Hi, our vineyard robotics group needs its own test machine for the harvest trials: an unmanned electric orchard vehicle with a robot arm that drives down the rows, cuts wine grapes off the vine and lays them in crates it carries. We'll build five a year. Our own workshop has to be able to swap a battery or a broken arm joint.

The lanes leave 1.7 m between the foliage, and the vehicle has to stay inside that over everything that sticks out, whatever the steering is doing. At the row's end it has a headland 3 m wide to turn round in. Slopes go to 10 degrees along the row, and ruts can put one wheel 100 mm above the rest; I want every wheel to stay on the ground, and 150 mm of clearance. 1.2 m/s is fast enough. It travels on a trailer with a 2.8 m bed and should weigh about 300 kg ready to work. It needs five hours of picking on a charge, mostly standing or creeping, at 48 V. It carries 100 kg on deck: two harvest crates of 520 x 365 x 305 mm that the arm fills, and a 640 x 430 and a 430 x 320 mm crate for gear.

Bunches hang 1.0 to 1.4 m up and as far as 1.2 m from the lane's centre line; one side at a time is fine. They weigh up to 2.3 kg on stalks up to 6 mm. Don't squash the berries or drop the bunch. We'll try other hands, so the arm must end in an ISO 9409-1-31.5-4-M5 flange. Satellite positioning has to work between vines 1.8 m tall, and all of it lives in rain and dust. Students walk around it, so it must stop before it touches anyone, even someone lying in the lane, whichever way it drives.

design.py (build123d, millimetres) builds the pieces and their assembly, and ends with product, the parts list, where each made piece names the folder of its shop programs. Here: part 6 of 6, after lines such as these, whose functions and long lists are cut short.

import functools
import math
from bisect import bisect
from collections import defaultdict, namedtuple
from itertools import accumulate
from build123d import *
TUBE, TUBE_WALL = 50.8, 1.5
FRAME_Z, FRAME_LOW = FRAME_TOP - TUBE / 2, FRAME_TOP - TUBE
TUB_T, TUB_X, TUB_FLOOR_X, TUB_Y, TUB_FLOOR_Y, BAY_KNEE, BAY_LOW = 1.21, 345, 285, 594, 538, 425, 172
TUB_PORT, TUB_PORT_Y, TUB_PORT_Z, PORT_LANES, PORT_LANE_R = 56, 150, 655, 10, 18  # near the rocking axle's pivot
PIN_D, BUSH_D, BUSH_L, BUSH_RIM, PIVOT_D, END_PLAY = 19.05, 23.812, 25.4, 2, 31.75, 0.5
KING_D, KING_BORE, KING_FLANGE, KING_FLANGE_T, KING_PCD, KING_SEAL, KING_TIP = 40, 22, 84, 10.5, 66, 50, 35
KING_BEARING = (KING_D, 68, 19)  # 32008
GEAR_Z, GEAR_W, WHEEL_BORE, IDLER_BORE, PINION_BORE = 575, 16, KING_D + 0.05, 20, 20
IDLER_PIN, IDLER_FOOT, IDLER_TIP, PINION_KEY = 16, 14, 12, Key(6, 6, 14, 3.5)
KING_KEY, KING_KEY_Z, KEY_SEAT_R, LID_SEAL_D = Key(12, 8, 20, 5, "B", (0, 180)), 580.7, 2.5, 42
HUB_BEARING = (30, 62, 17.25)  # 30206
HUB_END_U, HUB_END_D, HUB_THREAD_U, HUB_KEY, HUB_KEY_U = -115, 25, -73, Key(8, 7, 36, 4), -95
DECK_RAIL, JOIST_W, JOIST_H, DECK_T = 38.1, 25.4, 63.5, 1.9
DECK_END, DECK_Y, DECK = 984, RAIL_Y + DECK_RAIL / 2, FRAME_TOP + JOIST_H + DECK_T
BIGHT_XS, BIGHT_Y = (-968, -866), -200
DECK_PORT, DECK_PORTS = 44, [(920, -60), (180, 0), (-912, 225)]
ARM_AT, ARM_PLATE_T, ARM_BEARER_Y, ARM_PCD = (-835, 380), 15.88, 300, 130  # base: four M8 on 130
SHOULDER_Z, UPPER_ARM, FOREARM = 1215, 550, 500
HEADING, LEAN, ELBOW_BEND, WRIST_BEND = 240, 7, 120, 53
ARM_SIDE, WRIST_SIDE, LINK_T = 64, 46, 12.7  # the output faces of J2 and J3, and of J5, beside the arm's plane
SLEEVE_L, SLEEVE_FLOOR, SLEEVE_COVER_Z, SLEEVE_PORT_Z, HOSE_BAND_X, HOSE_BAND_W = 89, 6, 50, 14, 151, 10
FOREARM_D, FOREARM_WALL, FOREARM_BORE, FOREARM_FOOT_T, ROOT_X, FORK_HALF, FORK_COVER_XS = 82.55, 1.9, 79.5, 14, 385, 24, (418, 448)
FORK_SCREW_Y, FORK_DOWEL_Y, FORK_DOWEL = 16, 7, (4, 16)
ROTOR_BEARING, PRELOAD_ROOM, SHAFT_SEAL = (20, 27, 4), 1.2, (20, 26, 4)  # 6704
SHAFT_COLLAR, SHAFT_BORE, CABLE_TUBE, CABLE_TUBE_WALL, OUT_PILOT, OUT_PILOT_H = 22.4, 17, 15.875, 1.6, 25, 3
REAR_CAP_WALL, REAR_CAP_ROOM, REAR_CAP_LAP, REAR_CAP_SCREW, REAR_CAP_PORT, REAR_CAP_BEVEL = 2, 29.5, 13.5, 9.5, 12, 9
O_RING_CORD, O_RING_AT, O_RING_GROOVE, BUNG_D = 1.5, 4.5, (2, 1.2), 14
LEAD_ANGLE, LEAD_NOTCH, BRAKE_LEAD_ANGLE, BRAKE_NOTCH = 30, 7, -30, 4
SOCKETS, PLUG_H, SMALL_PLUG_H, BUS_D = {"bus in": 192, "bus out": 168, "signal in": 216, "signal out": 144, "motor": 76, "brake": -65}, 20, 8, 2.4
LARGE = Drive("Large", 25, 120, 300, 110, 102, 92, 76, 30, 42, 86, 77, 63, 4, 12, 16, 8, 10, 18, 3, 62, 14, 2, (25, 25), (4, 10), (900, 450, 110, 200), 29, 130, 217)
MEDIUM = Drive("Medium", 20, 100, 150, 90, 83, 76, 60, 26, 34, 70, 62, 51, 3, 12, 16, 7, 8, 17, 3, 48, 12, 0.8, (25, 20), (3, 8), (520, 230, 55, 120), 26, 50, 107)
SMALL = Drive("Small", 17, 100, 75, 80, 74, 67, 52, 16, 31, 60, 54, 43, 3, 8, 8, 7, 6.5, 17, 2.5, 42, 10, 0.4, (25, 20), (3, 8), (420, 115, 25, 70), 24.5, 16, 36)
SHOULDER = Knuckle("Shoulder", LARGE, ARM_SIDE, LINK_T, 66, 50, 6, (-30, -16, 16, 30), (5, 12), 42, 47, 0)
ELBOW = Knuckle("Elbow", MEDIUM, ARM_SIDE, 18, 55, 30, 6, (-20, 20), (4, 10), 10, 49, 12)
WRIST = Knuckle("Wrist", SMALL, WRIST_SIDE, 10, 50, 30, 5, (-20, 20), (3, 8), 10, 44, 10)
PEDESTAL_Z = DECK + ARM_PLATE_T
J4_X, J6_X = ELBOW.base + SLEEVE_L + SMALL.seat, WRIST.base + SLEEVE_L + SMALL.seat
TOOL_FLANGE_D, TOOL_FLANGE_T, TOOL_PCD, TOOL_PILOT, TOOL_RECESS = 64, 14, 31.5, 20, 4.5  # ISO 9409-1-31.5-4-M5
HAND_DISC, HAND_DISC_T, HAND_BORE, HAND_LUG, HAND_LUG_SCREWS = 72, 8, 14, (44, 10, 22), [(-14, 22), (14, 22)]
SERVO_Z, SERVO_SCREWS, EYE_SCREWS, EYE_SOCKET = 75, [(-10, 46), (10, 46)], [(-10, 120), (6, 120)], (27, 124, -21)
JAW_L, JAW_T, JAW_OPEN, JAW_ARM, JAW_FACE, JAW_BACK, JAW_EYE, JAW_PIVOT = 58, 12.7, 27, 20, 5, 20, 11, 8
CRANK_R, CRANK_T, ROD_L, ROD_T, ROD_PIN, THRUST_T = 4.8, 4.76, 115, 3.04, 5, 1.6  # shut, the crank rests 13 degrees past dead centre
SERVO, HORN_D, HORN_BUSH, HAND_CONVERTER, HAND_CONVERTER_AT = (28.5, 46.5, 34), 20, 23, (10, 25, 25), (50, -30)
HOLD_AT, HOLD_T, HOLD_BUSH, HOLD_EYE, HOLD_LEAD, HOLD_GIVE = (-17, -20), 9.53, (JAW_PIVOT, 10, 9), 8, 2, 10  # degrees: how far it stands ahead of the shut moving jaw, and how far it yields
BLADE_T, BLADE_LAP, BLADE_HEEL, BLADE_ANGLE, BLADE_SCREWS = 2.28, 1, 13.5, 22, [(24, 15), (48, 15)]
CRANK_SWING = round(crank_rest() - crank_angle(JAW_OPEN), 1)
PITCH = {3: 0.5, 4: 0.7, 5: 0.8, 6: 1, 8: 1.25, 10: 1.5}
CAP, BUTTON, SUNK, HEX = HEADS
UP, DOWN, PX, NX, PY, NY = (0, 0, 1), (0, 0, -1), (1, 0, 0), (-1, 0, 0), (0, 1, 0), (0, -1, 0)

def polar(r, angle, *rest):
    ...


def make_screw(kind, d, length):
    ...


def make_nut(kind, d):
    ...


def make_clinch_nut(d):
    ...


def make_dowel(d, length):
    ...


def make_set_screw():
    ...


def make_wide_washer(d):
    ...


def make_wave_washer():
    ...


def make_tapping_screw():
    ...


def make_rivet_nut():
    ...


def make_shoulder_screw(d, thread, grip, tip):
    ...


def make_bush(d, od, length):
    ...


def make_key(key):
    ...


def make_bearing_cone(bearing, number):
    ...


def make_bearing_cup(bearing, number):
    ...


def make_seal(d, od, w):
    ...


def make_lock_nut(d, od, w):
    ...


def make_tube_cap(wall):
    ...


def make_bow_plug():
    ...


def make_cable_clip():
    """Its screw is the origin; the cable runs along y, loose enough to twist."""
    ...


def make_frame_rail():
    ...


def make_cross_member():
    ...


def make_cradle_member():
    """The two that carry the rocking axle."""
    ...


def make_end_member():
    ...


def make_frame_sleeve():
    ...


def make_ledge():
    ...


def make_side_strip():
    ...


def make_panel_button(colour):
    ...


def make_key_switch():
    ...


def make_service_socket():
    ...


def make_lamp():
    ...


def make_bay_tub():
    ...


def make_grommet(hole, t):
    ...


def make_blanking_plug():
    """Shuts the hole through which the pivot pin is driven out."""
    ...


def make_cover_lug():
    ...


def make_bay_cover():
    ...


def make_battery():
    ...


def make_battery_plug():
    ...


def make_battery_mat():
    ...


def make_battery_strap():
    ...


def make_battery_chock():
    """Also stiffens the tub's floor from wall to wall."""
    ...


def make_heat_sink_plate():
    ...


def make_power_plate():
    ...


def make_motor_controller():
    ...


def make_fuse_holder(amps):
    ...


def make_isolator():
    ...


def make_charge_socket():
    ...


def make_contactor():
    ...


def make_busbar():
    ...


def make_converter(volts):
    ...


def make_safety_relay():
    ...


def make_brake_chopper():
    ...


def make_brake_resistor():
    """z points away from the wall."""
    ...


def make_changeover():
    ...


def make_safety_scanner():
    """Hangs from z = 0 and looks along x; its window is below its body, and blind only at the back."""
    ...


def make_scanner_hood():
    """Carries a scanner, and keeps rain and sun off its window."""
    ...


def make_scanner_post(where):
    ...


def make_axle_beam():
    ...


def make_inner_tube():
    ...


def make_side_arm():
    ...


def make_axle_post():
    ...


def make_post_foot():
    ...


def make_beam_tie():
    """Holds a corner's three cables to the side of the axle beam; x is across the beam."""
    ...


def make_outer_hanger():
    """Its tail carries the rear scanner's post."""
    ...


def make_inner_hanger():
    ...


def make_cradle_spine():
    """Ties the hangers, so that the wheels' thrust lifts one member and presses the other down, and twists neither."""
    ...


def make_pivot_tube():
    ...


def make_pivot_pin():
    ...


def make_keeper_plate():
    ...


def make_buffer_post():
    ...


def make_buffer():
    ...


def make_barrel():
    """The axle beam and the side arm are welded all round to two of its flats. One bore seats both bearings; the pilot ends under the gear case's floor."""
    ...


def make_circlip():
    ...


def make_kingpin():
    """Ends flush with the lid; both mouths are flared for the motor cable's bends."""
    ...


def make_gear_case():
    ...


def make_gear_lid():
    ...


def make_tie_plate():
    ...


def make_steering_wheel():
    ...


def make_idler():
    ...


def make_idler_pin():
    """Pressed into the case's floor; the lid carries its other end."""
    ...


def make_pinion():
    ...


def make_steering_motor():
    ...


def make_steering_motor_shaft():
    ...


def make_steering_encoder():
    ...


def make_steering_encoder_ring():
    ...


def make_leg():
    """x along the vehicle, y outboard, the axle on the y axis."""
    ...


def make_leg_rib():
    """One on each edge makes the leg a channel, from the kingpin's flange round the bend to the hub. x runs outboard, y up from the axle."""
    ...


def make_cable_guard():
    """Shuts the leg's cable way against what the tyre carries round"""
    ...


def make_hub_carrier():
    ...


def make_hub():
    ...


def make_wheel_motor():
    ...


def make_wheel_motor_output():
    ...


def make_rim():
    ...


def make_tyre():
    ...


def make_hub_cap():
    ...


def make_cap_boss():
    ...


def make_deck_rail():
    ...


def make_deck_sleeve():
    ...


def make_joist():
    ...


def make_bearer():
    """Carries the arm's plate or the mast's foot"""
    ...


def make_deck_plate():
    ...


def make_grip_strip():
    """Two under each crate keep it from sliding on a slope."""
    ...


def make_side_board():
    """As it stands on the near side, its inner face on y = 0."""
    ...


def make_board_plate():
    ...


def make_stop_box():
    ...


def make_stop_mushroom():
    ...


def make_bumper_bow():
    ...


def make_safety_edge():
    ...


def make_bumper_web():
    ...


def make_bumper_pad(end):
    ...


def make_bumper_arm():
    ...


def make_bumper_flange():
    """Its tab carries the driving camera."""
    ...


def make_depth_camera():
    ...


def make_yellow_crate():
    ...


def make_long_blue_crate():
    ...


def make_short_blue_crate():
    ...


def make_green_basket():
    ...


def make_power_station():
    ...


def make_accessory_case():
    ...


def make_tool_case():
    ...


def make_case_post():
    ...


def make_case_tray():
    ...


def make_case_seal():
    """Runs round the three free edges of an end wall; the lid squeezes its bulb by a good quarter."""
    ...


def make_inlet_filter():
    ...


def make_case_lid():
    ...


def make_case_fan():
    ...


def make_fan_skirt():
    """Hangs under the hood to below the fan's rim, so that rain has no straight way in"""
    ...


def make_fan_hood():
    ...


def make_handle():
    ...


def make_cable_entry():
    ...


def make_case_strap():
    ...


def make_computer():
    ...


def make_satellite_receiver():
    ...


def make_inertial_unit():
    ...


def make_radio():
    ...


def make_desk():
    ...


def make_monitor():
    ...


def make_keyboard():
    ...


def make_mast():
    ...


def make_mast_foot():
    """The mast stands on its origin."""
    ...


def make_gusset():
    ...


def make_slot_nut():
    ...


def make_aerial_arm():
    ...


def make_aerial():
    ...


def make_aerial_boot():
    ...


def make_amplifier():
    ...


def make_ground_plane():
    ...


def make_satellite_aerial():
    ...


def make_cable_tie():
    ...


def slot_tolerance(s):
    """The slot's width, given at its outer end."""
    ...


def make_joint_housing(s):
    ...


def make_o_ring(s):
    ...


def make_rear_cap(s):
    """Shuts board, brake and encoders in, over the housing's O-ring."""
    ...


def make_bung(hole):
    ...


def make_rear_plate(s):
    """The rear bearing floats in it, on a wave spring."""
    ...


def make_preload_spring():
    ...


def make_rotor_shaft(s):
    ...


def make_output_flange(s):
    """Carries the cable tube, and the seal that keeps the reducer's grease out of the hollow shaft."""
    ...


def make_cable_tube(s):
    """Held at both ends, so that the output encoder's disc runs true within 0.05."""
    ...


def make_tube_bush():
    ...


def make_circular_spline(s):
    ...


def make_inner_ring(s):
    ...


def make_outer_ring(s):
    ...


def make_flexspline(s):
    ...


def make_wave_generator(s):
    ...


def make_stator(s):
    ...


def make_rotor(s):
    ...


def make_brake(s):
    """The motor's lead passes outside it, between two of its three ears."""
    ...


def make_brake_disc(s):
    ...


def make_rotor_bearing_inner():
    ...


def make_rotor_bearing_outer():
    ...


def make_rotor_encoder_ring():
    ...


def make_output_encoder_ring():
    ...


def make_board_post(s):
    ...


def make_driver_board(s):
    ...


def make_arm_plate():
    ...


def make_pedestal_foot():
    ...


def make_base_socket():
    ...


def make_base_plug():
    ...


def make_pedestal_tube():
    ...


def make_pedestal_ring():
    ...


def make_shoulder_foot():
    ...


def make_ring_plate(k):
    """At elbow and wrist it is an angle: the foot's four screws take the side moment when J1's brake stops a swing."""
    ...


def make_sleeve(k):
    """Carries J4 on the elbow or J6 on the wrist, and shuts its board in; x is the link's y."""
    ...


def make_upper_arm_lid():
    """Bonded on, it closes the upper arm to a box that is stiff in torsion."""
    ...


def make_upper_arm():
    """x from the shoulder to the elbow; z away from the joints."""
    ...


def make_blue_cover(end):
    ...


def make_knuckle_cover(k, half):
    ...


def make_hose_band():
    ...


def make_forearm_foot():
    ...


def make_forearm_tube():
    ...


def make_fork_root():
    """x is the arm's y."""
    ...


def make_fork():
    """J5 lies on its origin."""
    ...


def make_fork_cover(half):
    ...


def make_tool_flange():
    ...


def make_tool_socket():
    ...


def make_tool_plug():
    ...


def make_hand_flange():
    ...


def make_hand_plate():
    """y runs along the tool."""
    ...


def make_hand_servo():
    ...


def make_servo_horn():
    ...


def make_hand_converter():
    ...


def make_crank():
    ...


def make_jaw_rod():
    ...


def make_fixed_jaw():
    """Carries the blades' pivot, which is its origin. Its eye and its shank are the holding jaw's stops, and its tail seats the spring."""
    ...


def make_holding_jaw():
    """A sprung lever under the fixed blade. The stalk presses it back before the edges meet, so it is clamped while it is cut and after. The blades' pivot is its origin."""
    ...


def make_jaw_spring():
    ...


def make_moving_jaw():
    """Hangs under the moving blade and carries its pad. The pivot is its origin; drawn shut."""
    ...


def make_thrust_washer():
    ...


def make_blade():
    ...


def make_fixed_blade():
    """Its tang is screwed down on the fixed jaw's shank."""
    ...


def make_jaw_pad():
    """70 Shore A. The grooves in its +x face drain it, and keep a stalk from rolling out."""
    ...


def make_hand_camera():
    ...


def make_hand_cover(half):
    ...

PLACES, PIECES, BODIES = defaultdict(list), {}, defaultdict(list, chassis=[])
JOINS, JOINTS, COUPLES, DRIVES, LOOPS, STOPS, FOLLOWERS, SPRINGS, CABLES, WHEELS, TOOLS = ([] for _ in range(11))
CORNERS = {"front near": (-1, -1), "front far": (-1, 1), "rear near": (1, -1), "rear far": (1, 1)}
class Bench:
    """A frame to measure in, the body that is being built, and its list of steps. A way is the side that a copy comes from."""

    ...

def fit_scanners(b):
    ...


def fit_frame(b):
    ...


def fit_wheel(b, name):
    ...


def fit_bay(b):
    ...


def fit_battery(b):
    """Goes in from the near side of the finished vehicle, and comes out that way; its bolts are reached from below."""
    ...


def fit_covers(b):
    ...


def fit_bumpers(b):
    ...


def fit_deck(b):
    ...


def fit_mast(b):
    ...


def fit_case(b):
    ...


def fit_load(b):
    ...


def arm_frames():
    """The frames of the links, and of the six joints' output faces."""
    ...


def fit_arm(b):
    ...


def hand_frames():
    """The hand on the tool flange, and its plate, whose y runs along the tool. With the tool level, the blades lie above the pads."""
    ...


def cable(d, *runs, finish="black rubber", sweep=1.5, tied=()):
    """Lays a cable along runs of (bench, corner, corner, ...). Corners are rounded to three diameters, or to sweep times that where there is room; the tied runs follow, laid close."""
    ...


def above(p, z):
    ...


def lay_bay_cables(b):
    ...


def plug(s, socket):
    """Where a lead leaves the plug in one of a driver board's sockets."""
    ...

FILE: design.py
def lay_arm_cables(b, to_computer=()):
    f = arm_frames()
    on = lambda frame, body: Bench(f[frame], body, [])
    sizes = {"J1": (LARGE, "chassis"), "J2": (LARGE, "shoulder"), "J3": (MEDIUM, "elbow"), "J4": (SMALL, "elbow"), "J5": (SMALL, "wrist"), "J6": (SMALL, "wrist")}
    for name, (s, body) in sizes.items():
        motor, brake, outside = plug(s, "motor"), plug(s, "brake"), s.lead_r + 3
        cable(2, (on(name, body), *(polar(s.lead_r, LEAD_ANGLE, z) for z in (-s.web - 1.5 - s.stator_l, motor[2] - 6)), above(motor, motor[2] - 6), motor), finish="orange rubber")
        cable(1.2, (on(name, body), polar(s.brake / 2, BRAKE_LEAD_ANGLE, 3 - s.brake_end), *(polar(outside, BRAKE_LEAD_ANGLE, z) for z in (3 - s.brake_end, brake[2] - 5)), above(brake, brake[2] - 5), brake))

    def to_tube(name, socket, lane=0):
        """From a plug, turned about behind the board, into the joint's cable tube."""
        s, body = sizes[name]
        mouth = plug(s, socket)
        z = min(mouth[2], -s.end - 6) - 3 * BUS_D
        return (on(name, body), mouth, above(mouth, z), (0, lane, z), (0, lane, -s.end + 10))

    def to_port(name, socket, lane=0):
        """From a plug across the board, and out through the bung in the cap's or the sleeve's side."""
        s, body = sizes[name]
        mouth, capped = plug(s, socket), name in ("J2", "J3", "J5")
        z, port = mouth[2] - 3 * BUS_D, -s.board_top - REAR_CAP_PORT if capped else SLEEVE_PORT_Z - SLEEVE_L - s.seat
        return (on(name, body), mouth, above(mouth, z), (4, mouth[1], z), (s.body / 2 - 11, lane, port), (s.body / 2 + 1, lane, port))

    back = lambda run: (run[0], *run[:0:-1])
    j1, j2, beam, pedestal = on("J1", "shoulder"), on("J2", "shoulder"), on("beam", "upper arm"), b.at(Pos(*ARM_AT, PEDESTAL_Z))
    port, over_foot = -LARGE.board_top - REAR_CAP_PORT, LINK_T + 7
    up_to_j2 = lambda lane: (j1, (-lane, 0, -10), (-lane, 0, over_foot), (-lane, ARM_SIDE + port, over_foot))
    along_beam = lambda lane: (beam, (0, -lane, -10), (0, -lane, 34), (UPPER_ARM, -lane, 34), (UPPER_ARM, -lane, -10))
    coil = lambda s: (pedestal, (4 * s, 0, 14), (4 * s, 0, 35), (36 * s, 10, 55), (-36 * s, 20 * s, 85), (36 * s, -20 * s, 115))  # long enough to lift J1 out and unplug it
    mouth = plug(LARGE, "bus in")
    cable(BUS_D, coil(1), (on("J1", "chassis"), above(mouth, mouth[2] - 25), mouth))
    cable(BUS_D, to_tube("J1", "bus out", 1.5), up_to_j2(1.5), back(to_port("J2", "bus in", 1.5)), sweep=1)
    turn = -LARGE.end - 18
    cable(BUS_D, coil(-1), (on("J1", "chassis"), (0, -1.5, turn - 12), (0, -1.5, -LARGE.end + 10)), up_to_j2(-1.5),
          (j2, (LARGE.body / 2 + 1, -1.5, port), (32, -1.5, port), (18, -1.5, turn), (0, -1.5, turn), (0, -1.5, -LARGE.end + 10)), along_beam(-1.5), back(to_tube("J3", "bus in", 1.5)), sweep=1)
    cable(1.6, to_tube("J2", "signal out", 1.5), along_beam(1.5), back(to_tube("J3", "signal in", -1.5)), sweep=1)
    for k, pitch, roll in ((ELBOW, "J3", "J4"), (WRIST, "J5", "J6")):
        corner = (k.base + SLEEVE_PORT_Z, k.side - k.drive.board_top - REAR_CAP_PORT, 0)
        cable(BUS_D, to_port(pitch, "bus out"), (on(k.name.lower(), k.name.lower()), corner), back(to_port(roll, "bus in")), sweep=1)
    forearm = on("elbow", "forearm")
    cable(BUS_D, to_tube("J4", "bus out"), (forearm, (J4_X - 10, 0, 0), (ROOT_X + 6, 0, 0), (ROOT_X + 36, 64, 0), (FOREARM, 64, 0), (FOREARM, WRIST_SIDE - 10, 0)), back(to_tube("J5", "bus in")), sweep=1)
    plate, axis = on("J6", "hand").at(hand_frames()[1]), -HAND_LUG[1] / 2
    cable(1.6, to_tube("J6", "signal out"), (on("J6", "hand"), (0, 0, TOOL_FLANGE_T - TOOL_RECESS - 6)))
    x, (y, z) = (SERVO[0] + HAND_CONVERTER[0]) / 2, (HAND_CONVERTER_AT[0], HAND_CONVERTER_AT[1] + HAND_CONVERTER[2] / 2)
    cable(2.4, (plate, (0, 27 - TOOL_RECESS, axis), (0, y - 13, axis), (x, y - 13, z), (x, y, z)))
    y += HAND_CONVERTER[1]
    cable(2, (plate, (x + 2, y, z), (x + 2, y + 7, z), (SERVO[0] / 2, y + 7, z)))

    # The hand camera's coax runs outside, and a white conduit hangs from the band. Both lie in a bight on the deck, which the arm draws out as it moves
    elbow, wrist, port = on("elbow", "elbow"), on("wrist", "wrist"), DECK_PORTS[2]
    band, lying = HOSE_BAND_X + HOSE_BAND_W / 2, DECK + 9
    bight = lambda inset, lane: [(BIGHT_XS[0] - inset, 240, lying), (BIGHT_XS[0] - inset, BIGHT_Y - inset, lying), (BIGHT_XS[1] + inset, BIGHT_Y - inset, lying), (BIGHT_XS[1] + inset, 40, lying),
                                 (port[0], 140, lying + 80 - inset), (port[0], port[1] + lane, lying + 80 - inset)]
    cable(5, (plate, EYE_SOCKET, (70, *EYE_SOCKET[1:]), (76, 40, -30)), (wrist, (J6_X - 40, 0, -78), (20, 0, -96)), (forearm, (ROOT_X, 0, -70), (J4_X + 90, 0, -56)),
          (elbow, (band, 23, -42.5), (70, 62, -36)), (beam, (UPPER_ARM + 20, 76, 8), (UPPER_ARM + 68, 10, 30), (UPPER_ARM + 20, -20, 84), (400, -10, 74), (160, 20, 76), (60, 62, 60)),
          (b, (-875, 250, 1150), (-1010, 230, 1040), *bight(-14, 10), (port[0], port[1] + 10, 680), (-720, 180, 680)), sweep=10, tied=to_computer)
    cable(16, (elbow, (band, 0, -45.5), (band, 0, -96)), (b, (-895, 235, 1400), (-865, 245, 1190), (-1030, 260, 1040), *bight(0, -6), (port[0], port[1] - 6, FRAME_LOW)), finish="white plastic", sweep=6)


def lay_cables(b):
    lay_arm_cables(b, lay_bay_cables(b))


def entry(part):
    """A piece's line in the product; a bought one lists its tapped holes."""
    if "bought" not in part.entry:
        return {"folder": part.label.lower().replace(" ", "_"), **part.entry}
    end = lambda h: list(Vector(h.at) + Vector(h.along) * (h.depth - 3 * PITCH[h.thread] * h.blind))
    tapped = [{"male": False, "d": h.thread, "pitch": PITCH[h.thread], "from": list(h.at), "to": end(h)} for h in part.features.get("holes", []) if h.thread]
    return {**part.entry, **({"threads": part.entry.get("threads", []) + tapped} if tapped else {})}


def pick(base, shoulder, elbow, wrist):
    """Joint values for the arm's heading, its lean, and the bends of elbow and wrist."""
    return {"J1": base - HEADING, "J2": shoulder - LEAN, "J3": elbow - ELBOW_BEND, "J5": wrist - WRIST_BEND}


def steered(angle):
    return {f"{name} steer": -sx * angle for name, (sx, _) in CORNERS.items()}


if __name__ == "__main__":
    shop = Bench(Location(), "chassis", [])
    fit_frame(shop)
    for corner in CORNERS:
        fit_wheel(shop, corner)
    fit_bay(shop)
    fit_scanners(shop)
    fit_bumpers(shop)
    fit_deck(shop)
    fit_mast(shop)
    fit_case(shop)
    fit_arm(shop)
    fit_battery(shop)
    fit_covers(shop)
    fit_load(shop)
    lay_cables(shop)

    assembly = Compound(children=[
        *[place * make_frame_rail() for place in PLACES["Frame rail"]],  # Frame rail
        *[place * make_end_member() for place in PLACES["End member"]],  # End member
        *[place * make_frame_sleeve() for place in PLACES["Frame sleeve"]],  # Frame sleeve
        *[place * make_cross_member() for place in PLACES["Cross member"]],  # Cross member
        *[place * make_cradle_spine() for place in PLACES["Cradle spine"]],  # Cradle spine
        *[place * make_inner_hanger() for place in PLACES["Inner hanger"]],  # Inner hanger
        *[place * make_outer_hanger() for place in PLACES["Outer hanger"]],  # Outer hanger
        *[place * make_cradle_member() for place in PLACES["Cradle member"]],  # Cradle member
        *[place * make_ledge() for place in PLACES["Ledge"]],  # Ledge
        *[place * make_bay_tub() for place in PLACES["Bay tub"]],  # Bay tub
        *[place * make_cover_lug() for place in PLACES["Cover lug"]],  # Cover lug
        *[place * make_buffer_post() for place in PLACES["Buffer post"]],  # Buffer post
        *[place * make_axle_post() for place in PLACES["Axle post"]],  # Axle post
        *[place * make_post_foot() for place in PLACES["Post foot"]],  # Post foot
        *[place * make_scanner_post("Near") for place in PLACES["Near scanner post"]],  # Near scanner post
        *[place * make_scanner_post("Far") for place in PLACES["Far scanner post"]],  # Far scanner post
        *[place * make_scanner_post("Rear") for place in PLACES["Rear scanner post"]],  # Rear scanner post
        *[place * make_scanner_hood() for place in PLACES["Scanner hood"]],  # Scanner hood
        *[place * make_buffer() for place in PLACES["Buffer"]],  # Buffer
        *[place * make_axle_beam() for place in PLACES["Axle beam"]],  # Axle beam
        *[place * make_barrel() for place in PLACES["Barrel"]],  # Barrel
        *[place * make_side_arm() for place in PLACES["Side arm"]],  # Side arm
        *[place * make_inner_tube() for place in PLACES["Inner tube"]],  # Inner tube
        *[place * make_tube_cap(TUBE_WALL) for place in PLACES["Tube cap"]],  # Tube cap
        *[place * make_beam_tie() for place in PLACES["Beam tie"]],  # Beam tie
        *[place * make_circlip() for place in PLACES["Circlip"]],  # Circlip
        *[place * make_bearing_cup(KING_BEARING, 32008) for place in PLACES["Bearing 32008 cup"]],  # Bearing 32008 cup
        *[place * make_bearing_cone(KING_BEARING, 32008) for place in PLACES["Bearing 32008 cone"]],  # Bearing 32008 cone
        *[place * make_seal(50, 68, 7) for place in PLACES["Seal 50"]],  # Seal 50
        *[place * make_leg() for place in PLACES["Leg"]],  # Leg
        *[place * make_leg_rib() for place in PLACES["Leg rib"]],  # Leg rib
        *[place * make_kingpin() for place in PLACES["Kingpin"]],  # Kingpin
        *[place * make_key(KING_KEY) for place in PLACES["Key 12x20"]],  # Key 12x20
        *[place * make_gear_case() for place in PLACES["Gear case"]],  # Gear case
        *[place * make_steering_motor() for place in PLACES["Steering motor"]],  # Steering motor
        *[place * make_steering_motor_shaft() for place in PLACES["Steering motor shaft"]],  # Steering motor shaft
        *[place * make_steering_wheel() for place in PLACES["Steering wheel"]],  # Steering wheel
        *[place * make_steering_encoder_ring() for place in PLACES["Steering encoder ring"]],  # Steering encoder ring
        *[place * make_lock_nut(40, 58, 9) for place in PLACES["Lock nut M40"]],  # Lock nut M40
        *[place * make_idler() for place in PLACES["Idler"]],  # Idler
        *[place * make_bush(IDLER_PIN, IDLER_BORE, GEAR_W) for place in PLACES["Bush 16"]],  # Bush 16
        *[place * make_idler_pin() for place in PLACES["Idler pin"]],  # Idler pin
        *[place * make_pinion() for place in PLACES["Pinion"]],  # Pinion
        *[place * make_wide_washer(8) for place in PLACES["Wide washer M8"]],  # Wide washer M8
        *[place * make_gear_lid() for place in PLACES["Gear lid"]],  # Gear lid
        *[place * make_clinch_nut(4) for place in PLACES["Clinch nut M4"]],  # Clinch nut M4
        *[place * make_seal(KING_TIP, LID_SEAL_D, 3) for place in PLACES["Seal 35"]],  # Seal 35
        *[place * make_cable_clip() for place in PLACES["Cable clip"]],  # Cable clip
        *[place * make_steering_encoder() for place in PLACES["Steering encoder"]],  # Steering encoder
        *[place * make_tie_plate() for place in PLACES["Tie plate"]],  # Tie plate
        *[place * make_pivot_tube() for place in PLACES["Pivot tube"]],  # Pivot tube
        *[place * make_bush(PIN_D, BUSH_D, BUSH_L) for place in PLACES["Bush 19"]],  # Bush 19
        *[place * make_pivot_pin() for place in PLACES["Pivot pin"]],  # Pivot pin
        *[place * make_keeper_plate() for place in PLACES["Keeper plate"]],  # Keeper plate
        *[place * make_grommet(TUB_PORT, TUB_T) for place in PLACES["Grommet 56"]],  # Grommet 56
        *[place * make_blanking_plug() for place in PLACES["Blanking plug"]],  # Blanking plug
        *[place * make_clinch_nut(6) for place in PLACES["Clinch nut M6"]],  # Clinch nut M6
        *[place * make_side_strip() for place in PLACES["Side strip"]],  # Side strip
        *[place * make_panel_button("Red") for place in PLACES["Red button"]],  # Red button
        *[place * make_panel_button("Green") for place in PLACES["Green button"]],  # Green button
        *[place * make_key_switch() for place in PLACES["Key switch"]],  # Key switch
        *[place * make_service_socket() for place in PLACES["Service socket"]],  # Service socket
        *[place * make_nut("ISO4035", 12) for place in PLACES["Nut ISO4035 M12"]],  # Nut ISO4035 M12
        *[place * make_lamp() for place in PLACES["Lamp"]],  # Lamp
        *[place * make_nut("ISO4035", 8) for place in PLACES["Nut ISO4035 M8"]],  # Nut ISO4035 M8
        *[place * make_hub_carrier() for place in PLACES["Hub carrier"]],  # Hub carrier
        *[place * make_bearing_cup(HUB_BEARING, 30206) for place in PLACES["Bearing 30206 cup"]],  # Bearing 30206 cup
        *[place * make_bearing_cone(HUB_BEARING, 30206) for place in PLACES["Bearing 30206 cone"]],  # Bearing 30206 cone
        *[place * make_seal(40, 62, 7) for place in PLACES["Seal 40"]],  # Seal 40
        *[place * make_hub() for place in PLACES["Hub"]],  # Hub
        *[place * make_lock_nut(30, 45, 7) for place in PLACES["Lock nut M30"]],  # Lock nut M30
        *[place * make_key(HUB_KEY) for place in PLACES["Key 8x36"]],  # Key 8x36
        *[place * make_wheel_motor() for place in PLACES["Wheel motor"]],  # Wheel motor
        *[place * make_wheel_motor_output() for place in PLACES["Wheel motor output"]],  # Wheel motor output
        *[place * make_cable_guard() for place in PLACES["Cable guard"]],  # Cable guard
        *[place * make_rim() for place in PLACES["Rim"]],  # Rim
        *[place * make_tyre() for place in PLACES["Tyre"]],  # Tyre
        *[place * make_hub_cap() for place in PLACES["Hub cap"]],  # Hub cap
        *[place * make_cap_boss() for place in PLACES["Cap boss"]],  # Cap boss
        *[place * make_battery_mat() for place in PLACES["Battery mat"]],  # Battery mat
        *[place * make_isolator() for place in PLACES["Isolator"]],  # Isolator
        *[place * make_charge_socket() for place in PLACES["Charge socket"]],  # Charge socket
        *[place * make_safety_scanner() for place in PLACES["Safety scanner"]],  # Safety scanner
        *[place * make_heat_sink_plate() for place in PLACES["Heat sink plate"]],  # Heat sink plate
        *[place * make_motor_controller() for place in PLACES["Motor controller"]],  # Motor controller
        *[place * make_power_plate() for place in PLACES["Power plate"]],  # Power plate
        *[place * make_fuse_holder(100) for place in PLACES["Fuse holder 100 A"]],  # Fuse holder 100 A
        *[place * make_fuse_holder(15) for place in PLACES["Fuse holder 15 A"]],  # Fuse holder 15 A
        *[place * make_fuse_holder(2) for place in PLACES["Fuse holder 2 A"]],  # Fuse holder 2 A
        *[place * make_fuse_holder(5) for place in PLACES["Fuse holder 5 A"]],  # Fuse holder 5 A
        *[place * make_contactor() for place in PLACES["Contactor"]],  # Contactor
        *[place * make_busbar() for place in PLACES["Busbar"]],  # Busbar
        *[place * make_brake_chopper() for place in PLACES["Brake chopper"]],  # Brake chopper
        *[place * make_brake_resistor() for place in PLACES["Brake resistor"]],  # Brake resistor
        *[place * make_changeover() for place in PLACES["Changeover"]],  # Changeover
        *[place * make_converter(24) for place in PLACES["Converter 24 V"]],  # Converter 24 V
        *[place * make_converter(12) for place in PLACES["Converter 12 V"]],  # Converter 12 V
        *[place * make_safety_relay() for place in PLACES["Safety relay"]],  # Safety relay

        *[place * make_bumper_bow() for place in PLACES["Bumper bow"]],  # Bumper bow
        *[place * make_bumper_web() for place in PLACES["Bumper web"]],  # Bumper web
        *[place * make_bumper_arm() for place in PLACES["Bumper arm"]],  # Bumper arm
        *[place * make_bumper_flange() for place in PLACES["Bumper flange"]],  # Bumper flange
        *[place * make_depth_camera() for place in PLACES["Depth camera"]],  # Depth camera
        *[place * make_clinch_nut(5) for place in PLACES["Clinch nut M5"]],  # Clinch nut M5
        *[place * make_bumper_pad("Rear") for place in PLACES["Rear bumper pad"]],  # Rear bumper pad
        *[place * make_bumper_pad("Front") for place in PLACES["Front bumper pad"]],  # Front bumper pad
        *[place * make_bow_plug() for place in PLACES["Bow plug"]],  # Bow plug
        *[place * make_safety_edge() for place in PLACES["Safety edge"]],  # Safety edge
        *[place * make_deck_rail() for place in PLACES["Deck rail"]],  # Deck rail
        *[place * make_joist() for place in PLACES["Joist"]],  # Joist
        *[place * make_bearer() for place in PLACES["Bearer"]],  # Bearer
        *[place * make_deck_sleeve() for place in PLACES["Deck sleeve"]],  # Deck sleeve
        *[place * make_rivet_nut() for place in PLACES["Rivet nut"]],  # Rivet nut
        *[place * make_deck_plate() for place in PLACES["Deck plate"]],  # Deck plate
        *[place * make_grommet(DECK_PORT, DECK_T) for place in PLACES["Grommet 44"]],  # Grommet 44
        *[place * make_case_post() for place in PLACES["Case post"]],  # Case post
        *[place * make_desk() for place in PLACES["Desk"]],  # Desk
        *[place * make_monitor() for place in PLACES["Monitor"]],  # Monitor
        *[place * make_nut("ISO10511", 6) for place in PLACES["Nut ISO10511 M6"]],  # Nut ISO10511 M6
        *[place * make_arm_plate() for place in PLACES["Arm plate"]],  # Arm plate
        *[place * make_nut("ISO10511", 8) for place in PLACES["Nut ISO10511 M8"]],  # Nut ISO10511 M8
        *[place * make_side_board() for place in PLACES["Side board"]],  # Side board
        *[place * make_stop_box() for place in PLACES["Stop box"]],  # Stop box
        *[place * make_stop_mushroom() for place in PLACES["Stop mushroom"]],  # Stop mushroom
        *[place * make_board_plate() for place in PLACES["Board plate"]],  # Board plate
        *[place * make_mast() for place in PLACES["Mast"]],  # Mast
        *[place * make_slot_nut() for place in PLACES["Slot nut"]],  # Slot nut
        *[place * make_mast_foot() for place in PLACES["Mast foot"]],  # Mast foot
        *[place * make_gusset() for place in PLACES["Gusset"]],  # Gusset
        *[place * make_aerial_arm() for place in PLACES["Aerial arm"]],  # Aerial arm
        *[place * make_aerial() for place in PLACES["Aerial"]],  # Aerial
        *[place * make_wide_washer(6) for place in PLACES["Wide washer M6"]],  # Wide washer M6
        *[place * make_aerial_boot() for place in PLACES["Aerial boot"]],  # Aerial boot
        *[place * make_amplifier() for place in PLACES["Amplifier"]],  # Amplifier
        *[place * make_ground_plane() for place in PLACES["Ground plane"]],  # Ground plane
        *[place * make_satellite_aerial() for place in PLACES["Satellite aerial"]],  # Satellite aerial
        *[place * make_cable_tie() for place in PLACES["Cable tie"]],  # Cable tie
        *[place * make_case_tray() for place in PLACES["Case tray"]],  # Case tray
        *[place * make_computer() for place in PLACES["Computer"]],  # Computer
        *[place * make_satellite_receiver() for place in PLACES["Satellite receiver"]],  # Satellite receiver
        *[place * make_inertial_unit() for place in PLACES["Inertial unit"]],  # Inertial unit
        *[place * make_radio() for place in PLACES["Radio"]],  # Radio
        *[place * make_inlet_filter() for place in PLACES["Inlet filter"]],  # Inlet filter
        *[place * make_case_seal() for place in PLACES["Case seal"]],  # Case seal
        *[place * make_case_lid() for place in PLACES["Case lid"]],  # Case lid
        *[place * make_handle() for place in PLACES["Handle"]],  # Handle
        *[place * make_case_fan() for place in PLACES["Case fan"]],  # Case fan
        *[place * make_fan_skirt() for place in PLACES["Fan skirt"]],  # Fan skirt
        *[place * make_fan_hood() for place in PLACES["Fan hood"]],  # Fan hood
        *[place * make_cable_entry() for place in PLACES["Cable entry"]],  # Cable entry
        *[place * make_case_strap() for place in PLACES["Case strap"]],  # Case strap
        *[place * make_pedestal_foot() for place in PLACES["Pedestal foot"]],  # Pedestal foot
        *[place * make_pedestal_tube() for place in PLACES["Pedestal tube"]],  # Pedestal tube
        *[place * make_pedestal_ring() for place in PLACES["Pedestal ring"]],  # Pedestal ring
        *[place * make_base_socket() for place in PLACES["Base socket"]],  # Base socket
        *[place * make_base_plug() for place in PLACES["Base plug"]],  # Base plug
        *[place * make_joint_housing(LARGE) for place in PLACES["Large housing"]],  # Large housing
        *[place * make_rotor_bearing_outer() for place in PLACES["Rotor bearing outer"]],  # Rotor bearing outer
        *[place * make_rotor_bearing_inner() for place in PLACES["Rotor bearing inner"]],  # Rotor bearing inner
        *[place * make_rotor_shaft(LARGE) for place in PLACES["Large rotor shaft"]],  # Large rotor shaft
        *[place * make_tube_bush() for place in PLACES["Tube bush"]],  # Tube bush
        *[place * make_rotor(LARGE) for place in PLACES["Large rotor"]],  # Large rotor
        *[place * make_stator(LARGE) for place in PLACES["Large stator"]],  # Large stator
        *[place * make_preload_spring() for place in PLACES["Preload spring"]],  # Preload spring
        *[place * make_rear_plate(LARGE) for place in PLACES["Large rear plate"]],  # Large rear plate
        *[place * make_brake(LARGE) for place in PLACES["Large brake"]],  # Large brake
        *[place * make_brake_disc(LARGE) for place in PLACES["Large brake disc"]],  # Large brake disc
        *[place * make_board_post(LARGE) for place in PLACES["Large board post"]],  # Large board post
        *[place * make_rotor_encoder_ring() for place in PLACES["Rotor encoder ring"]],  # Rotor encoder ring
        *[place * make_outer_ring(LARGE) for place in PLACES["Large outer ring"]],  # Large outer ring
        *[place * make_flexspline(LARGE) for place in PLACES["Large flexspline"]],  # Large flexspline
        *[place * make_wave_generator(LARGE) for place in PLACES["Large wave generator"]],  # Large wave generator
        *[place * make_inner_ring(LARGE) for place in PLACES["Large inner ring"]],  # Large inner ring
        *[place * make_circular_spline(LARGE) for place in PLACES["Large circular spline"]],  # Large circular spline
        *[place * make_seal(88, 94, 3) for place in PLACES["Seal 88"]],  # Seal 88
        *[place * make_output_flange(LARGE) for place in PLACES["Large output flange"]],  # Large output flange
        *[place * make_cable_tube(LARGE) for place in PLACES["Large cable tube"]],  # Large cable tube
        *[place * make_seal(*SHAFT_SEAL) for place in PLACES["Seal 20"]],  # Seal 20
        *[place * make_dowel(4, 10) for place in PLACES["Dowel 4x10"]],  # Dowel 4x10
        *[place * make_driver_board(LARGE) for place in PLACES["Large driver board"]],  # Large driver board
        *[place * make_output_encoder_ring() for place in PLACES["Output encoder ring"]],  # Output encoder ring
        *[place * make_set_screw() for place in PLACES["Set screw"]],  # Set screw
        *[place * make_bung(CABLE_TUBE - 2 * CABLE_TUBE_WALL) for place in PLACES["Bung 13"]],  # Bung 13
        *[place * make_ring_plate(SHOULDER) for place in PLACES["Shoulder ring plate"]],  # Shoulder ring plate
        *[place * make_dowel(5, 12) for place in PLACES["Dowel 5x12"]],  # Dowel 5x12
        *[place * make_shoulder_foot() for place in PLACES["Shoulder foot"]],  # Shoulder foot
        *[place * make_o_ring(LARGE) for place in PLACES["Large O-ring"]],  # Large O-ring
        *[place * make_rear_cap(LARGE) for place in PLACES["Large rear cap"]],  # Large rear cap
        *[place * make_bung(BUNG_D) for place in PLACES["Bung 14"]],  # Bung 14
        *[place * make_upper_arm() for place in PLACES["Upper arm"]],  # Upper arm
        *[place * make_upper_arm_lid() for place in PLACES["Upper arm lid"]],  # Upper arm lid
        *[place * make_ring_plate(ELBOW) for place in PLACES["Elbow ring plate"]],  # Elbow ring plate
        *[place * make_dowel(3, 8) for place in PLACES["Dowel 3x8"]],  # Dowel 3x8
        *[place * make_sleeve(ELBOW) for place in PLACES["Elbow sleeve"]],  # Elbow sleeve
        *[place * make_joint_housing(MEDIUM) for place in PLACES["Medium housing"]],  # Medium housing
        *[place * make_o_ring(MEDIUM) for place in PLACES["Medium O-ring"]],  # Medium O-ring
        *[place * make_rotor_shaft(MEDIUM) for place in PLACES["Medium rotor shaft"]],  # Medium rotor shaft
        *[place * make_rotor(MEDIUM) for place in PLACES["Medium rotor"]],  # Medium rotor
        *[place * make_stator(MEDIUM) for place in PLACES["Medium stator"]],  # Medium stator
        *[place * make_rear_plate(MEDIUM) for place in PLACES["Medium rear plate"]],  # Medium rear plate
        *[place * make_brake(MEDIUM) for place in PLACES["Medium brake"]],  # Medium brake
        *[place * make_brake_disc(MEDIUM) for place in PLACES["Medium brake disc"]],  # Medium brake disc
        *[place * make_board_post(MEDIUM) for place in PLACES["Medium board post"]],  # Medium board post
        *[place * make_outer_ring(MEDIUM) for place in PLACES["Medium outer ring"]],  # Medium outer ring
        *[place * make_flexspline(MEDIUM) for place in PLACES["Medium flexspline"]],  # Medium flexspline
        *[place * make_wave_generator(MEDIUM) for place in PLACES["Medium wave generator"]],  # Medium wave generator
        *[place * make_inner_ring(MEDIUM) for place in PLACES["Medium inner ring"]],  # Medium inner ring
        *[place * make_circular_spline(MEDIUM) for place in PLACES["Medium circular spline"]],  # Medium circular spline
        *[place * make_seal(72, 78, 3) for place in PLACES["Seal 72"]],  # Seal 72
        *[place * make_output_flange(MEDIUM) for place in PLACES["Medium output flange"]],  # Medium output flange
        *[place * make_cable_tube(MEDIUM) for place in PLACES["Medium cable tube"]],  # Medium cable tube
        *[place * make_driver_board(MEDIUM) for place in PLACES["Medium driver board"]],  # Medium driver board
        *[place * make_rear_cap(MEDIUM) for place in PLACES["Medium rear cap"]],  # Medium rear cap
        *[place * make_joint_housing(SMALL) for place in PLACES["Small housing"]],  # Small housing
        *[place * make_o_ring(SMALL) for place in PLACES["Small O-ring"]],  # Small O-ring
        *[place * make_rotor_shaft(SMALL) for place in PLACES["Small rotor shaft"]],  # Small rotor shaft
        *[place * make_rotor(SMALL) for place in PLACES["Small rotor"]],  # Small rotor
        *[place * make_stator(SMALL) for place in PLACES["Small stator"]],  # Small stator
        *[place * make_rear_plate(SMALL) for place in PLACES["Small rear plate"]],  # Small rear plate
        *[place * make_brake(SMALL) for place in PLACES["Small brake"]],  # Small brake
        *[place * make_brake_disc(SMALL) for place in PLACES["Small brake disc"]],  # Small brake disc
        *[place * make_board_post(SMALL) for place in PLACES["Small board post"]],  # Small board post
        *[place * make_outer_ring(SMALL) for place in PLACES["Small outer ring"]],  # Small outer ring
        *[place * make_flexspline(SMALL) for place in PLACES["Small flexspline"]],  # Small flexspline
        *[place * make_wave_generator(SMALL) for place in PLACES["Small wave generator"]],  # Small wave generator
        *[place * make_inner_ring(SMALL) for place in PLACES["Small inner ring"]],  # Small inner ring
        *[place * make_circular_spline(SMALL) for place in PLACES["Small circular spline"]],  # Small circular spline
        *[place * make_seal(SMALL.spline + 2, SMALL.spline + 8, 3) for place in PLACES["Seal 62"]],  # Seal 62
        *[place * make_output_flange(SMALL) for place in PLACES["Small output flange"]],  # Small output flange
        *[place * make_cable_tube(SMALL) for place in PLACES["Small cable tube"]],  # Small cable tube
        *[place * make_driver_board(SMALL) for place in PLACES["Small driver board"]],  # Small driver board
        *[place * make_forearm_foot() for place in PLACES["Forearm foot"]],  # Forearm foot
        *[place * make_forearm_tube() for place in PLACES["Forearm tube"]],  # Forearm tube
        *[place * make_fork_root() for place in PLACES["Fork root"]],  # Fork root
        *[place * make_dowel(*FORK_DOWEL) for place in PLACES["Dowel 4x16"]],  # Dowel 4x16
        *[place * make_fork() for place in PLACES["Fork"]],  # Fork
        *[place * make_ring_plate(WRIST) for place in PLACES["Wrist ring plate"]],  # Wrist ring plate
        *[place * make_sleeve(WRIST) for place in PLACES["Wrist sleeve"]],  # Wrist sleeve
        *[place * make_rear_cap(SMALL) for place in PLACES["Small rear cap"]],  # Small rear cap
        *[place * make_tool_flange() for place in PLACES["Tool flange"]],  # Tool flange
        *[place * make_tool_socket() for place in PLACES["Tool socket"]],  # Tool socket
        *[place * make_tool_plug() for place in PLACES["Tool plug"]],  # Tool plug
        *[place * make_hand_flange() for place in PLACES["Hand flange"]],  # Hand flange
        *[place * make_hand_plate() for place in PLACES["Hand plate"]],  # Hand plate
        *[place * make_bush(HORN_D, HORN_BUSH, 6) for place in PLACES["Bush 20"]],  # Bush 20
        *[place * make_hand_servo() for place in PLACES["Hand servo"]],  # Hand servo
        *[place * make_servo_horn() for place in PLACES["Servo horn"]],  # Servo horn
        *[place * make_hand_converter() for place in PLACES["Hand converter"]],  # Hand converter
        *[place * make_hand_camera() for place in PLACES["Hand camera"]],  # Hand camera
        *[place * make_crank() for place in PLACES["Crank"]],  # Crank
        *[place * make_fixed_jaw() for place in PLACES["Fixed jaw"]],  # Fixed jaw
        *[place * make_jaw_spring() for place in PLACES["Jaw spring"]],  # Jaw spring
        *[place * make_holding_jaw() for place in PLACES["Holding jaw"]],  # Holding jaw
        *[place * make_bush(*HOLD_BUSH) for place in PLACES["Bush 8"]],  # Bush 8
        *[place * make_shoulder_screw(JAW_PIVOT, 6, BUSH_RIM + HOLD_T + 0.3, 15) for place in PLACES["Shoulder screw 8x12"]],  # Shoulder screw 8x12
        *[place * make_fixed_blade() for place in PLACES["Fixed blade"]],  # Fixed blade
        *[place * make_jaw_pad() for place in PLACES["Jaw pad"]],  # Jaw pad
        *[place * make_blade() for place in PLACES["Blade"]],  # Blade
        *[place * make_moving_jaw() for place in PLACES["Moving jaw"]],  # Moving jaw
        *[place * make_jaw_rod() for place in PLACES["Jaw rod"]],  # Jaw rod
        *[place * make_shoulder_screw(ROD_PIN, 4, ROD_T + BLADE_T + 0.2, 6) for place in PLACES["Shoulder screw 5x6"]],  # Shoulder screw 5x6
        *[place * make_nut("ISO10511", 4) for place in PLACES["Nut ISO10511 M4"]],  # Nut ISO10511 M4
        *[place * make_thrust_washer() for place in PLACES["Thrust washer"]],  # Thrust washer
        *[place * make_wave_washer() for place in PLACES["Wave washer"]],  # Wave washer
        *[place * make_shoulder_screw(JAW_PIVOT, 6, 2 * BLADE_T + THRUST_T + 0.6, 8) for place in PLACES["Shoulder screw 8x7"]],  # Shoulder screw 8x7
        *[place * make_shoulder_screw(ROD_PIN, 4, ROD_T + 0.4, 4.5) for place in PLACES["Shoulder screw 5x3"]],  # Shoulder screw 5x3
        *[place * make_hand_cover("A") for place in PLACES["Hand cover A"]],  # Hand cover A
        *[place * make_hand_cover("B") for place in PLACES["Hand cover B"]],  # Hand cover B
        *[place * make_knuckle_cover(SHOULDER, "A") for place in PLACES["Shoulder cover A"]],  # Shoulder cover A
        *[place * make_knuckle_cover(SHOULDER, "B") for place in PLACES["Shoulder cover B"]],  # Shoulder cover B
        *[place * make_knuckle_cover(ELBOW, "A") for place in PLACES["Elbow cover A"]],  # Elbow cover A
        *[place * make_knuckle_cover(ELBOW, "B") for place in PLACES["Elbow cover B"]],  # Elbow cover B
        *[place * make_knuckle_cover(WRIST, "A") for place in PLACES["Wrist cover A"]],  # Wrist cover A
        *[place * make_knuckle_cover(WRIST, "B") for place in PLACES["Wrist cover B"]],  # Wrist cover B
        *[place * make_blue_cover("Lower") for place in PLACES["Lower blue cover"]],  # Lower blue cover
        *[place * make_tapping_screw() for place in PLACES["Tapping screw"]],  # Tapping screw
        *[place * make_blue_cover("Upper") for place in PLACES["Upper blue cover"]],  # Upper blue cover
        *[place * make_fork_cover("A") for place in PLACES["Fork cover A"]],  # Fork cover A
        *[place * make_fork_cover("B") for place in PLACES["Fork cover B"]],  # Fork cover B
        *[place * make_hose_band() for place in PLACES["Hose band"]],  # Hose band
        *[place * make_battery_chock() for place in PLACES["Battery chock"]],  # Battery chock
        *[place * make_battery() for place in PLACES["Battery"]],  # Battery
        *[place * make_battery_strap() for place in PLACES["Battery strap"]],  # Battery strap
        *[place * make_battery_plug() for place in PLACES["Battery plug"]],  # Battery plug
        *[place * make_bay_cover() for place in PLACES["Bay cover"]],  # Bay cover
        *[place * make_keyboard() for place in PLACES["Keyboard"]],  # Keyboard
        *[place * make_grip_strip() for place in PLACES["Grip strip"]],  # Grip strip
        *[place * make_yellow_crate() for place in PLACES["Yellow crate"]],  # Yellow crate
        *[place * make_long_blue_crate() for place in PLACES["Long blue crate"]],  # Long blue crate
        *[place * make_short_blue_crate() for place in PLACES["Short blue crate"]],  # Short blue crate
        *[place * make_green_basket() for place in PLACES["Green basket"]],  # Green basket
        *[place * make_accessory_case() for place in PLACES["Accessory case"]],  # Accessory case
        *[place * make_power_station() for place in PLACES["Power station"]],  # Power station
        *[place * make_tool_case() for place in PLACES["Tool case"]],  # Tool case
        *[place * make_screw(SUNK, 3, 10) for place in PLACES["Screw ISO10642 M3x10"]],  # Screw ISO10642 M3x10
        *[place * make_screw(SUNK, 3, 12) for place in PLACES["Screw ISO10642 M3x12"]],  # Screw ISO10642 M3x12
        *[place * make_screw(SUNK, 3, 20) for place in PLACES["Screw ISO10642 M3x20"]],  # Screw ISO10642 M3x20
        *[place * make_screw(SUNK, 3, 25) for place in PLACES["Screw ISO10642 M3x25"]],  # Screw ISO10642 M3x25
        *[place * make_screw(SUNK, 4, 16) for place in PLACES["Screw ISO10642 M4x16"]],  # Screw ISO10642 M4x16
        *[place * make_screw(SUNK, 8, 20) for place in PLACES["Screw ISO10642 M8x20"]],  # Screw ISO10642 M8x20
        *[place * make_screw(SUNK, 8, 30) for place in PLACES["Screw ISO10642 M8x30"]],  # Screw ISO10642 M8x30
        *[place * make_screw(HEX, 10, 16) for place in PLACES["Screw ISO4017 M10x16"]],  # Screw ISO4017 M10x16
        *[place * make_screw(HEX, 8, 130) for place in PLACES["Screw ISO4017 M8x130"]],  # Screw ISO4017 M8x130
        *[place * make_screw(HEX, 8, 150) for place in PLACES["Screw ISO4017 M8x150"]],  # Screw ISO4017 M8x150
        *[place * make_screw(HEX, 8, 60) for place in PLACES["Screw ISO4017 M8x60"]],  # Screw ISO4017 M8x60
        *[place * make_screw(HEX, 8, 90) for place in PLACES["Screw ISO4017 M8x90"]],  # Screw ISO4017 M8x90
        *[place * make_screw(CAP, 3, 25) for place in PLACES["Screw ISO4762 M3x25"]],  # Screw ISO4762 M3x25
        *[place * make_screw(CAP, 3, 30) for place in PLACES["Screw ISO4762 M3x30"]],  # Screw ISO4762 M3x30
        *[place * make_screw(CAP, 3, 35) for place in PLACES["Screw ISO4762 M3x35"]],  # Screw ISO4762 M3x35
        *[place * make_screw(CAP, 3, 8) for place in PLACES["Screw ISO4762 M3x8"]],  # Screw ISO4762 M3x8
        *[place * make_screw(CAP, 4, 25) for place in PLACES["Screw ISO4762 M4x25"]],  # Screw ISO4762 M4x25
        *[place * make_screw(CAP, 4, 35) for place in PLACES["Screw ISO4762 M4x35"]],  # Screw ISO4762 M4x35
        *[place * make_screw(CAP, 4, 40) for place in PLACES["Screw ISO4762 M4x40"]],  # Screw ISO4762 M4x40
        *[place * make_screw(CAP, 4, 8) for place in PLACES["Screw ISO4762 M4x8"]],  # Screw ISO4762 M4x8
        *[place * make_screw(CAP, 5, 16) for place in PLACES["Screw ISO4762 M5x16"]],  # Screw ISO4762 M5x16
        *[place * make_screw(CAP, 5, 20) for place in PLACES["Screw ISO4762 M5x20"]],  # Screw ISO4762 M5x20
        *[place * make_screw(CAP, 5, 6) for place in PLACES["Screw ISO4762 M5x6"]],  # Screw ISO4762 M5x6
        *[place * make_screw(CAP, 6, 12) for place in PLACES["Screw ISO4762 M6x12"]],  # Screw ISO4762 M6x12
        *[place * make_screw(CAP, 6, 140) for place in PLACES["Screw ISO4762 M6x140"]],  # Screw ISO4762 M6x140
        *[place * make_screw(CAP, 6, 16) for place in PLACES["Screw ISO4762 M6x16"]],  # Screw ISO4762 M6x16
        *[place * make_screw(CAP, 6, 50) for place in PLACES["Screw ISO4762 M6x50"]],  # Screw ISO4762 M6x50
        *[place * make_screw(CAP, 8, 25) for place in PLACES["Screw ISO4762 M8x25"]],  # Screw ISO4762 M8x25
        *[place * make_screw(CAP, 8, 30) for place in PLACES["Screw ISO4762 M8x30"]],  # Screw ISO4762 M8x30
        *[place * make_screw(BUTTON, 10, 20) for place in PLACES["Screw ISO7380 M10x20"]],  # Screw ISO7380 M10x20
        *[place * make_screw(BUTTON, 3, 10) for place in PLACES["Screw ISO7380 M3x10"]],  # Screw ISO7380 M3x10
        *[place * make_screw(BUTTON, 3, 6) for place in PLACES["Screw ISO7380 M3x6"]],  # Screw ISO7380 M3x6
        *[place * make_screw(BUTTON, 4, 10) for place in PLACES["Screw ISO7380 M4x10"]],  # Screw ISO7380 M4x10
        *[place * make_screw(BUTTON, 4, 45) for place in PLACES["Screw ISO7380 M4x45"]],  # Screw ISO7380 M4x45
        *[place * make_screw(BUTTON, 4, 6) for place in PLACES["Screw ISO7380 M4x6"]],  # Screw ISO7380 M4x6
        *[place * make_screw(BUTTON, 4, 8) for place in PLACES["Screw ISO7380 M4x8"]],  # Screw ISO7380 M4x8
        *[place * make_screw(BUTTON, 5, 10) for place in PLACES["Screw ISO7380 M5x10"]],  # Screw ISO7380 M5x10
        *[place * make_screw(BUTTON, 5, 12) for place in PLACES["Screw ISO7380 M5x12"]],  # Screw ISO7380 M5x12
        *[place * make_screw(BUTTON, 5, 16) for place in PLACES["Screw ISO7380 M5x16"]],  # Screw ISO7380 M5x16
        *[place * make_screw(BUTTON, 5, 8) for place in PLACES["Screw ISO7380 M5x8"]],  # Screw ISO7380 M5x8
        *[place * make_screw(BUTTON, 6, 10) for place in PLACES["Screw ISO7380 M6x10"]],  # Screw ISO7380 M6x10
        *[place * make_screw(BUTTON, 6, 12) for place in PLACES["Screw ISO7380 M6x12"]],  # Screw ISO7380 M6x12
        *[place * make_screw(BUTTON, 6, 16) for place in PLACES["Screw ISO7380 M6x16"]],  # Screw ISO7380 M6x16
        *[place * make_screw(BUTTON, 6, 8) for place in PLACES["Screw ISO7380 M6x8"]],  # Screw ISO7380 M6x8
        *[place * make_screw(BUTTON, 8, 12) for place in PLACES["Screw ISO7380 M8x12"]],  # Screw ISO7380 M8x12
        *[place * make_screw(BUTTON, 8, 16) for place in PLACES["Screw ISO7380 M8x16"]],  # Screw ISO7380 M8x16
        *[place * make_screw(BUTTON, 8, 20) for place in PLACES["Screw ISO7380 M8x20"]],  # Screw ISO7380 M8x20
    ])

    product = {
        "name": "Orchard UGV with grape-picking arm",
        "yearly": 5,
        "pieces": {title: entry(part) for title, part in PIECES.items()},
        "bodies": BODIES,
        "joins": JOINS,
        "joints": JOINTS,
        "stops": STOPS,
        "loops": LOOPS,
        "couples": COUPLES,
        "followers": FOLLOWERS,
        "springs": SPRINGS,
        "drives": DRIVES,
        "tools": TOOLS,
        "rolls": {"along": list(NX), "wheels": WHEELS},
        # Rails
        #   48 V drives: battery (80 Ah, 150 A) - plug - 100 A fuse - isolator - two contactors in series - fused busbar, in 16 mm2.
        #     The brake chopper on the busbar holds the bus at 59 V, above the 58.4 V end of charge, when the contactors are open or the battery is full.
        #     Its resistor (59 A, in 16 mm2) takes 1500 W without a limit of time; loaded, at full speed, a 10 degree slope returns 580 W and one of 20 degrees 1450 W.
        #   The isolator and the fused 30 A charge socket sit in the bay's front wall; the socket is fed ahead of the isolator.
        #   24 V safety, 8 A, and 12 V computers, 16 A: two converters behind the isolator and a 15 A fuse.
        #   12 V backup: power station - 15 A fuse - the isolator's second pole - changeover, which takes it only when the converter fails. It is charged from 24 V through a 5 A fuse.
        #   48 V RUN: from that fuse through a 2 A fuse and the safety relay to the arm: its six brakes (0.5 A), its gate drivers and the hand (0.9 A).
        #   Each drawn cable holds all the cores of its run; those in the arm are flat. The plugs on the driver boards are not drawn
        # Loads
        #   Each corner: one dual controller (2 x 40 A, fed in 2 x 6 mm2) drives the wheel motor (750 W, 35 A peak; its encoder and brake
        #     in the same 8 mm cable, through the kingpin), the steering motor (150 W, 7 mm) and the lamp, and reads the steering encoder.
        #   Arm: two 48 V branches in 1.5 mm2, each fused at 15 A, through the base plug (23 A) and XT30 plugs (15 A, 30 A peak):
        #     J1 and J2 (12.5 A rated, 21 A peak), and J3 to J6 (7.8 A rated, 17 A peak). RUN and CAN go beside them from board to board in PH plugs (2 A).
        #     Each board drives its motor (MR30 plug) and brake (PH plug) and reads both encoder discs; the last passes RUN and CAN
        #     through the tool socket to the hand's converter, and that feeds the 24 V servo.
        #   Safety relay: four stop buttons, three scanners, two safety edges, the resistor's thermal switch, the key switches, and the red (stop) and green (reset) buttons. It opens the
        #     controllers' safe torque off inputs, RUN and both contactors: no bridge can switch, and all spring brakes fall in. With the wheels straight the scanners see all round, and so the arm's
        #     whole reach; turned across, the front wheel on the arm's side hides ground close beside the vehicle. Their fields must stop the vehicle (1.45 m/s, an estimated 0.8 m to a stand) before the bumper arrives; the safety edges cover only the last creep, under 0.1 m/s.
        #     The near flank is scanned at 645 mm, over a person who lies there, so the vehicle crabs that way only from the pendant.
        #   Computers: CAN to the controllers, the service sockets and the arm; three cameras on GMSL2 coax (the hand's is 6 m of the 15 m allowed, 0.3 A at 12 V),
        #     receiver, inertial unit, radio, monitor and two fans.
        "cables": CABLES,
        "order": shop.steps,  # screws without a lock nut go in with medium thread locker, those of the reducers are 12.9; housings and lids are joined with flange sealant; gears and taper bearings are packed with grease
        "tolerances": {make_output_flange(s).label: slot_tolerance(s) for s in (LARGE, MEDIUM, SMALL)},
        "carries": [{"on": ["Deck plate-1"], "newtons": 1000}],
        "spec": {"grams": 300000, "volts": 48, "run_hours": 5},
        "show": [
            {"move": {"roll": 500, **steered(20)}, "seconds": 0.8},
            {"move": {**steered(0), **pick(110, 10, 85, 0), "J4": 30, "J6": 60}, "seconds": 1.6},
            {"move": {**pick(100, 38, 48, 4), "J4": 0, "J6": 0}, "seconds": 0.6},
            {"move": {"grip": round(CRANK_SWING, 1)}, "seconds": 1.1},
            {"move": pick(100, -5, 85, 10), "seconds": 0.6},
            {"move": pick(292, 20, 76, 84), "seconds": 2.2},
            {"move": {"grip": 0}, "seconds": 1.1},
        ],
    }
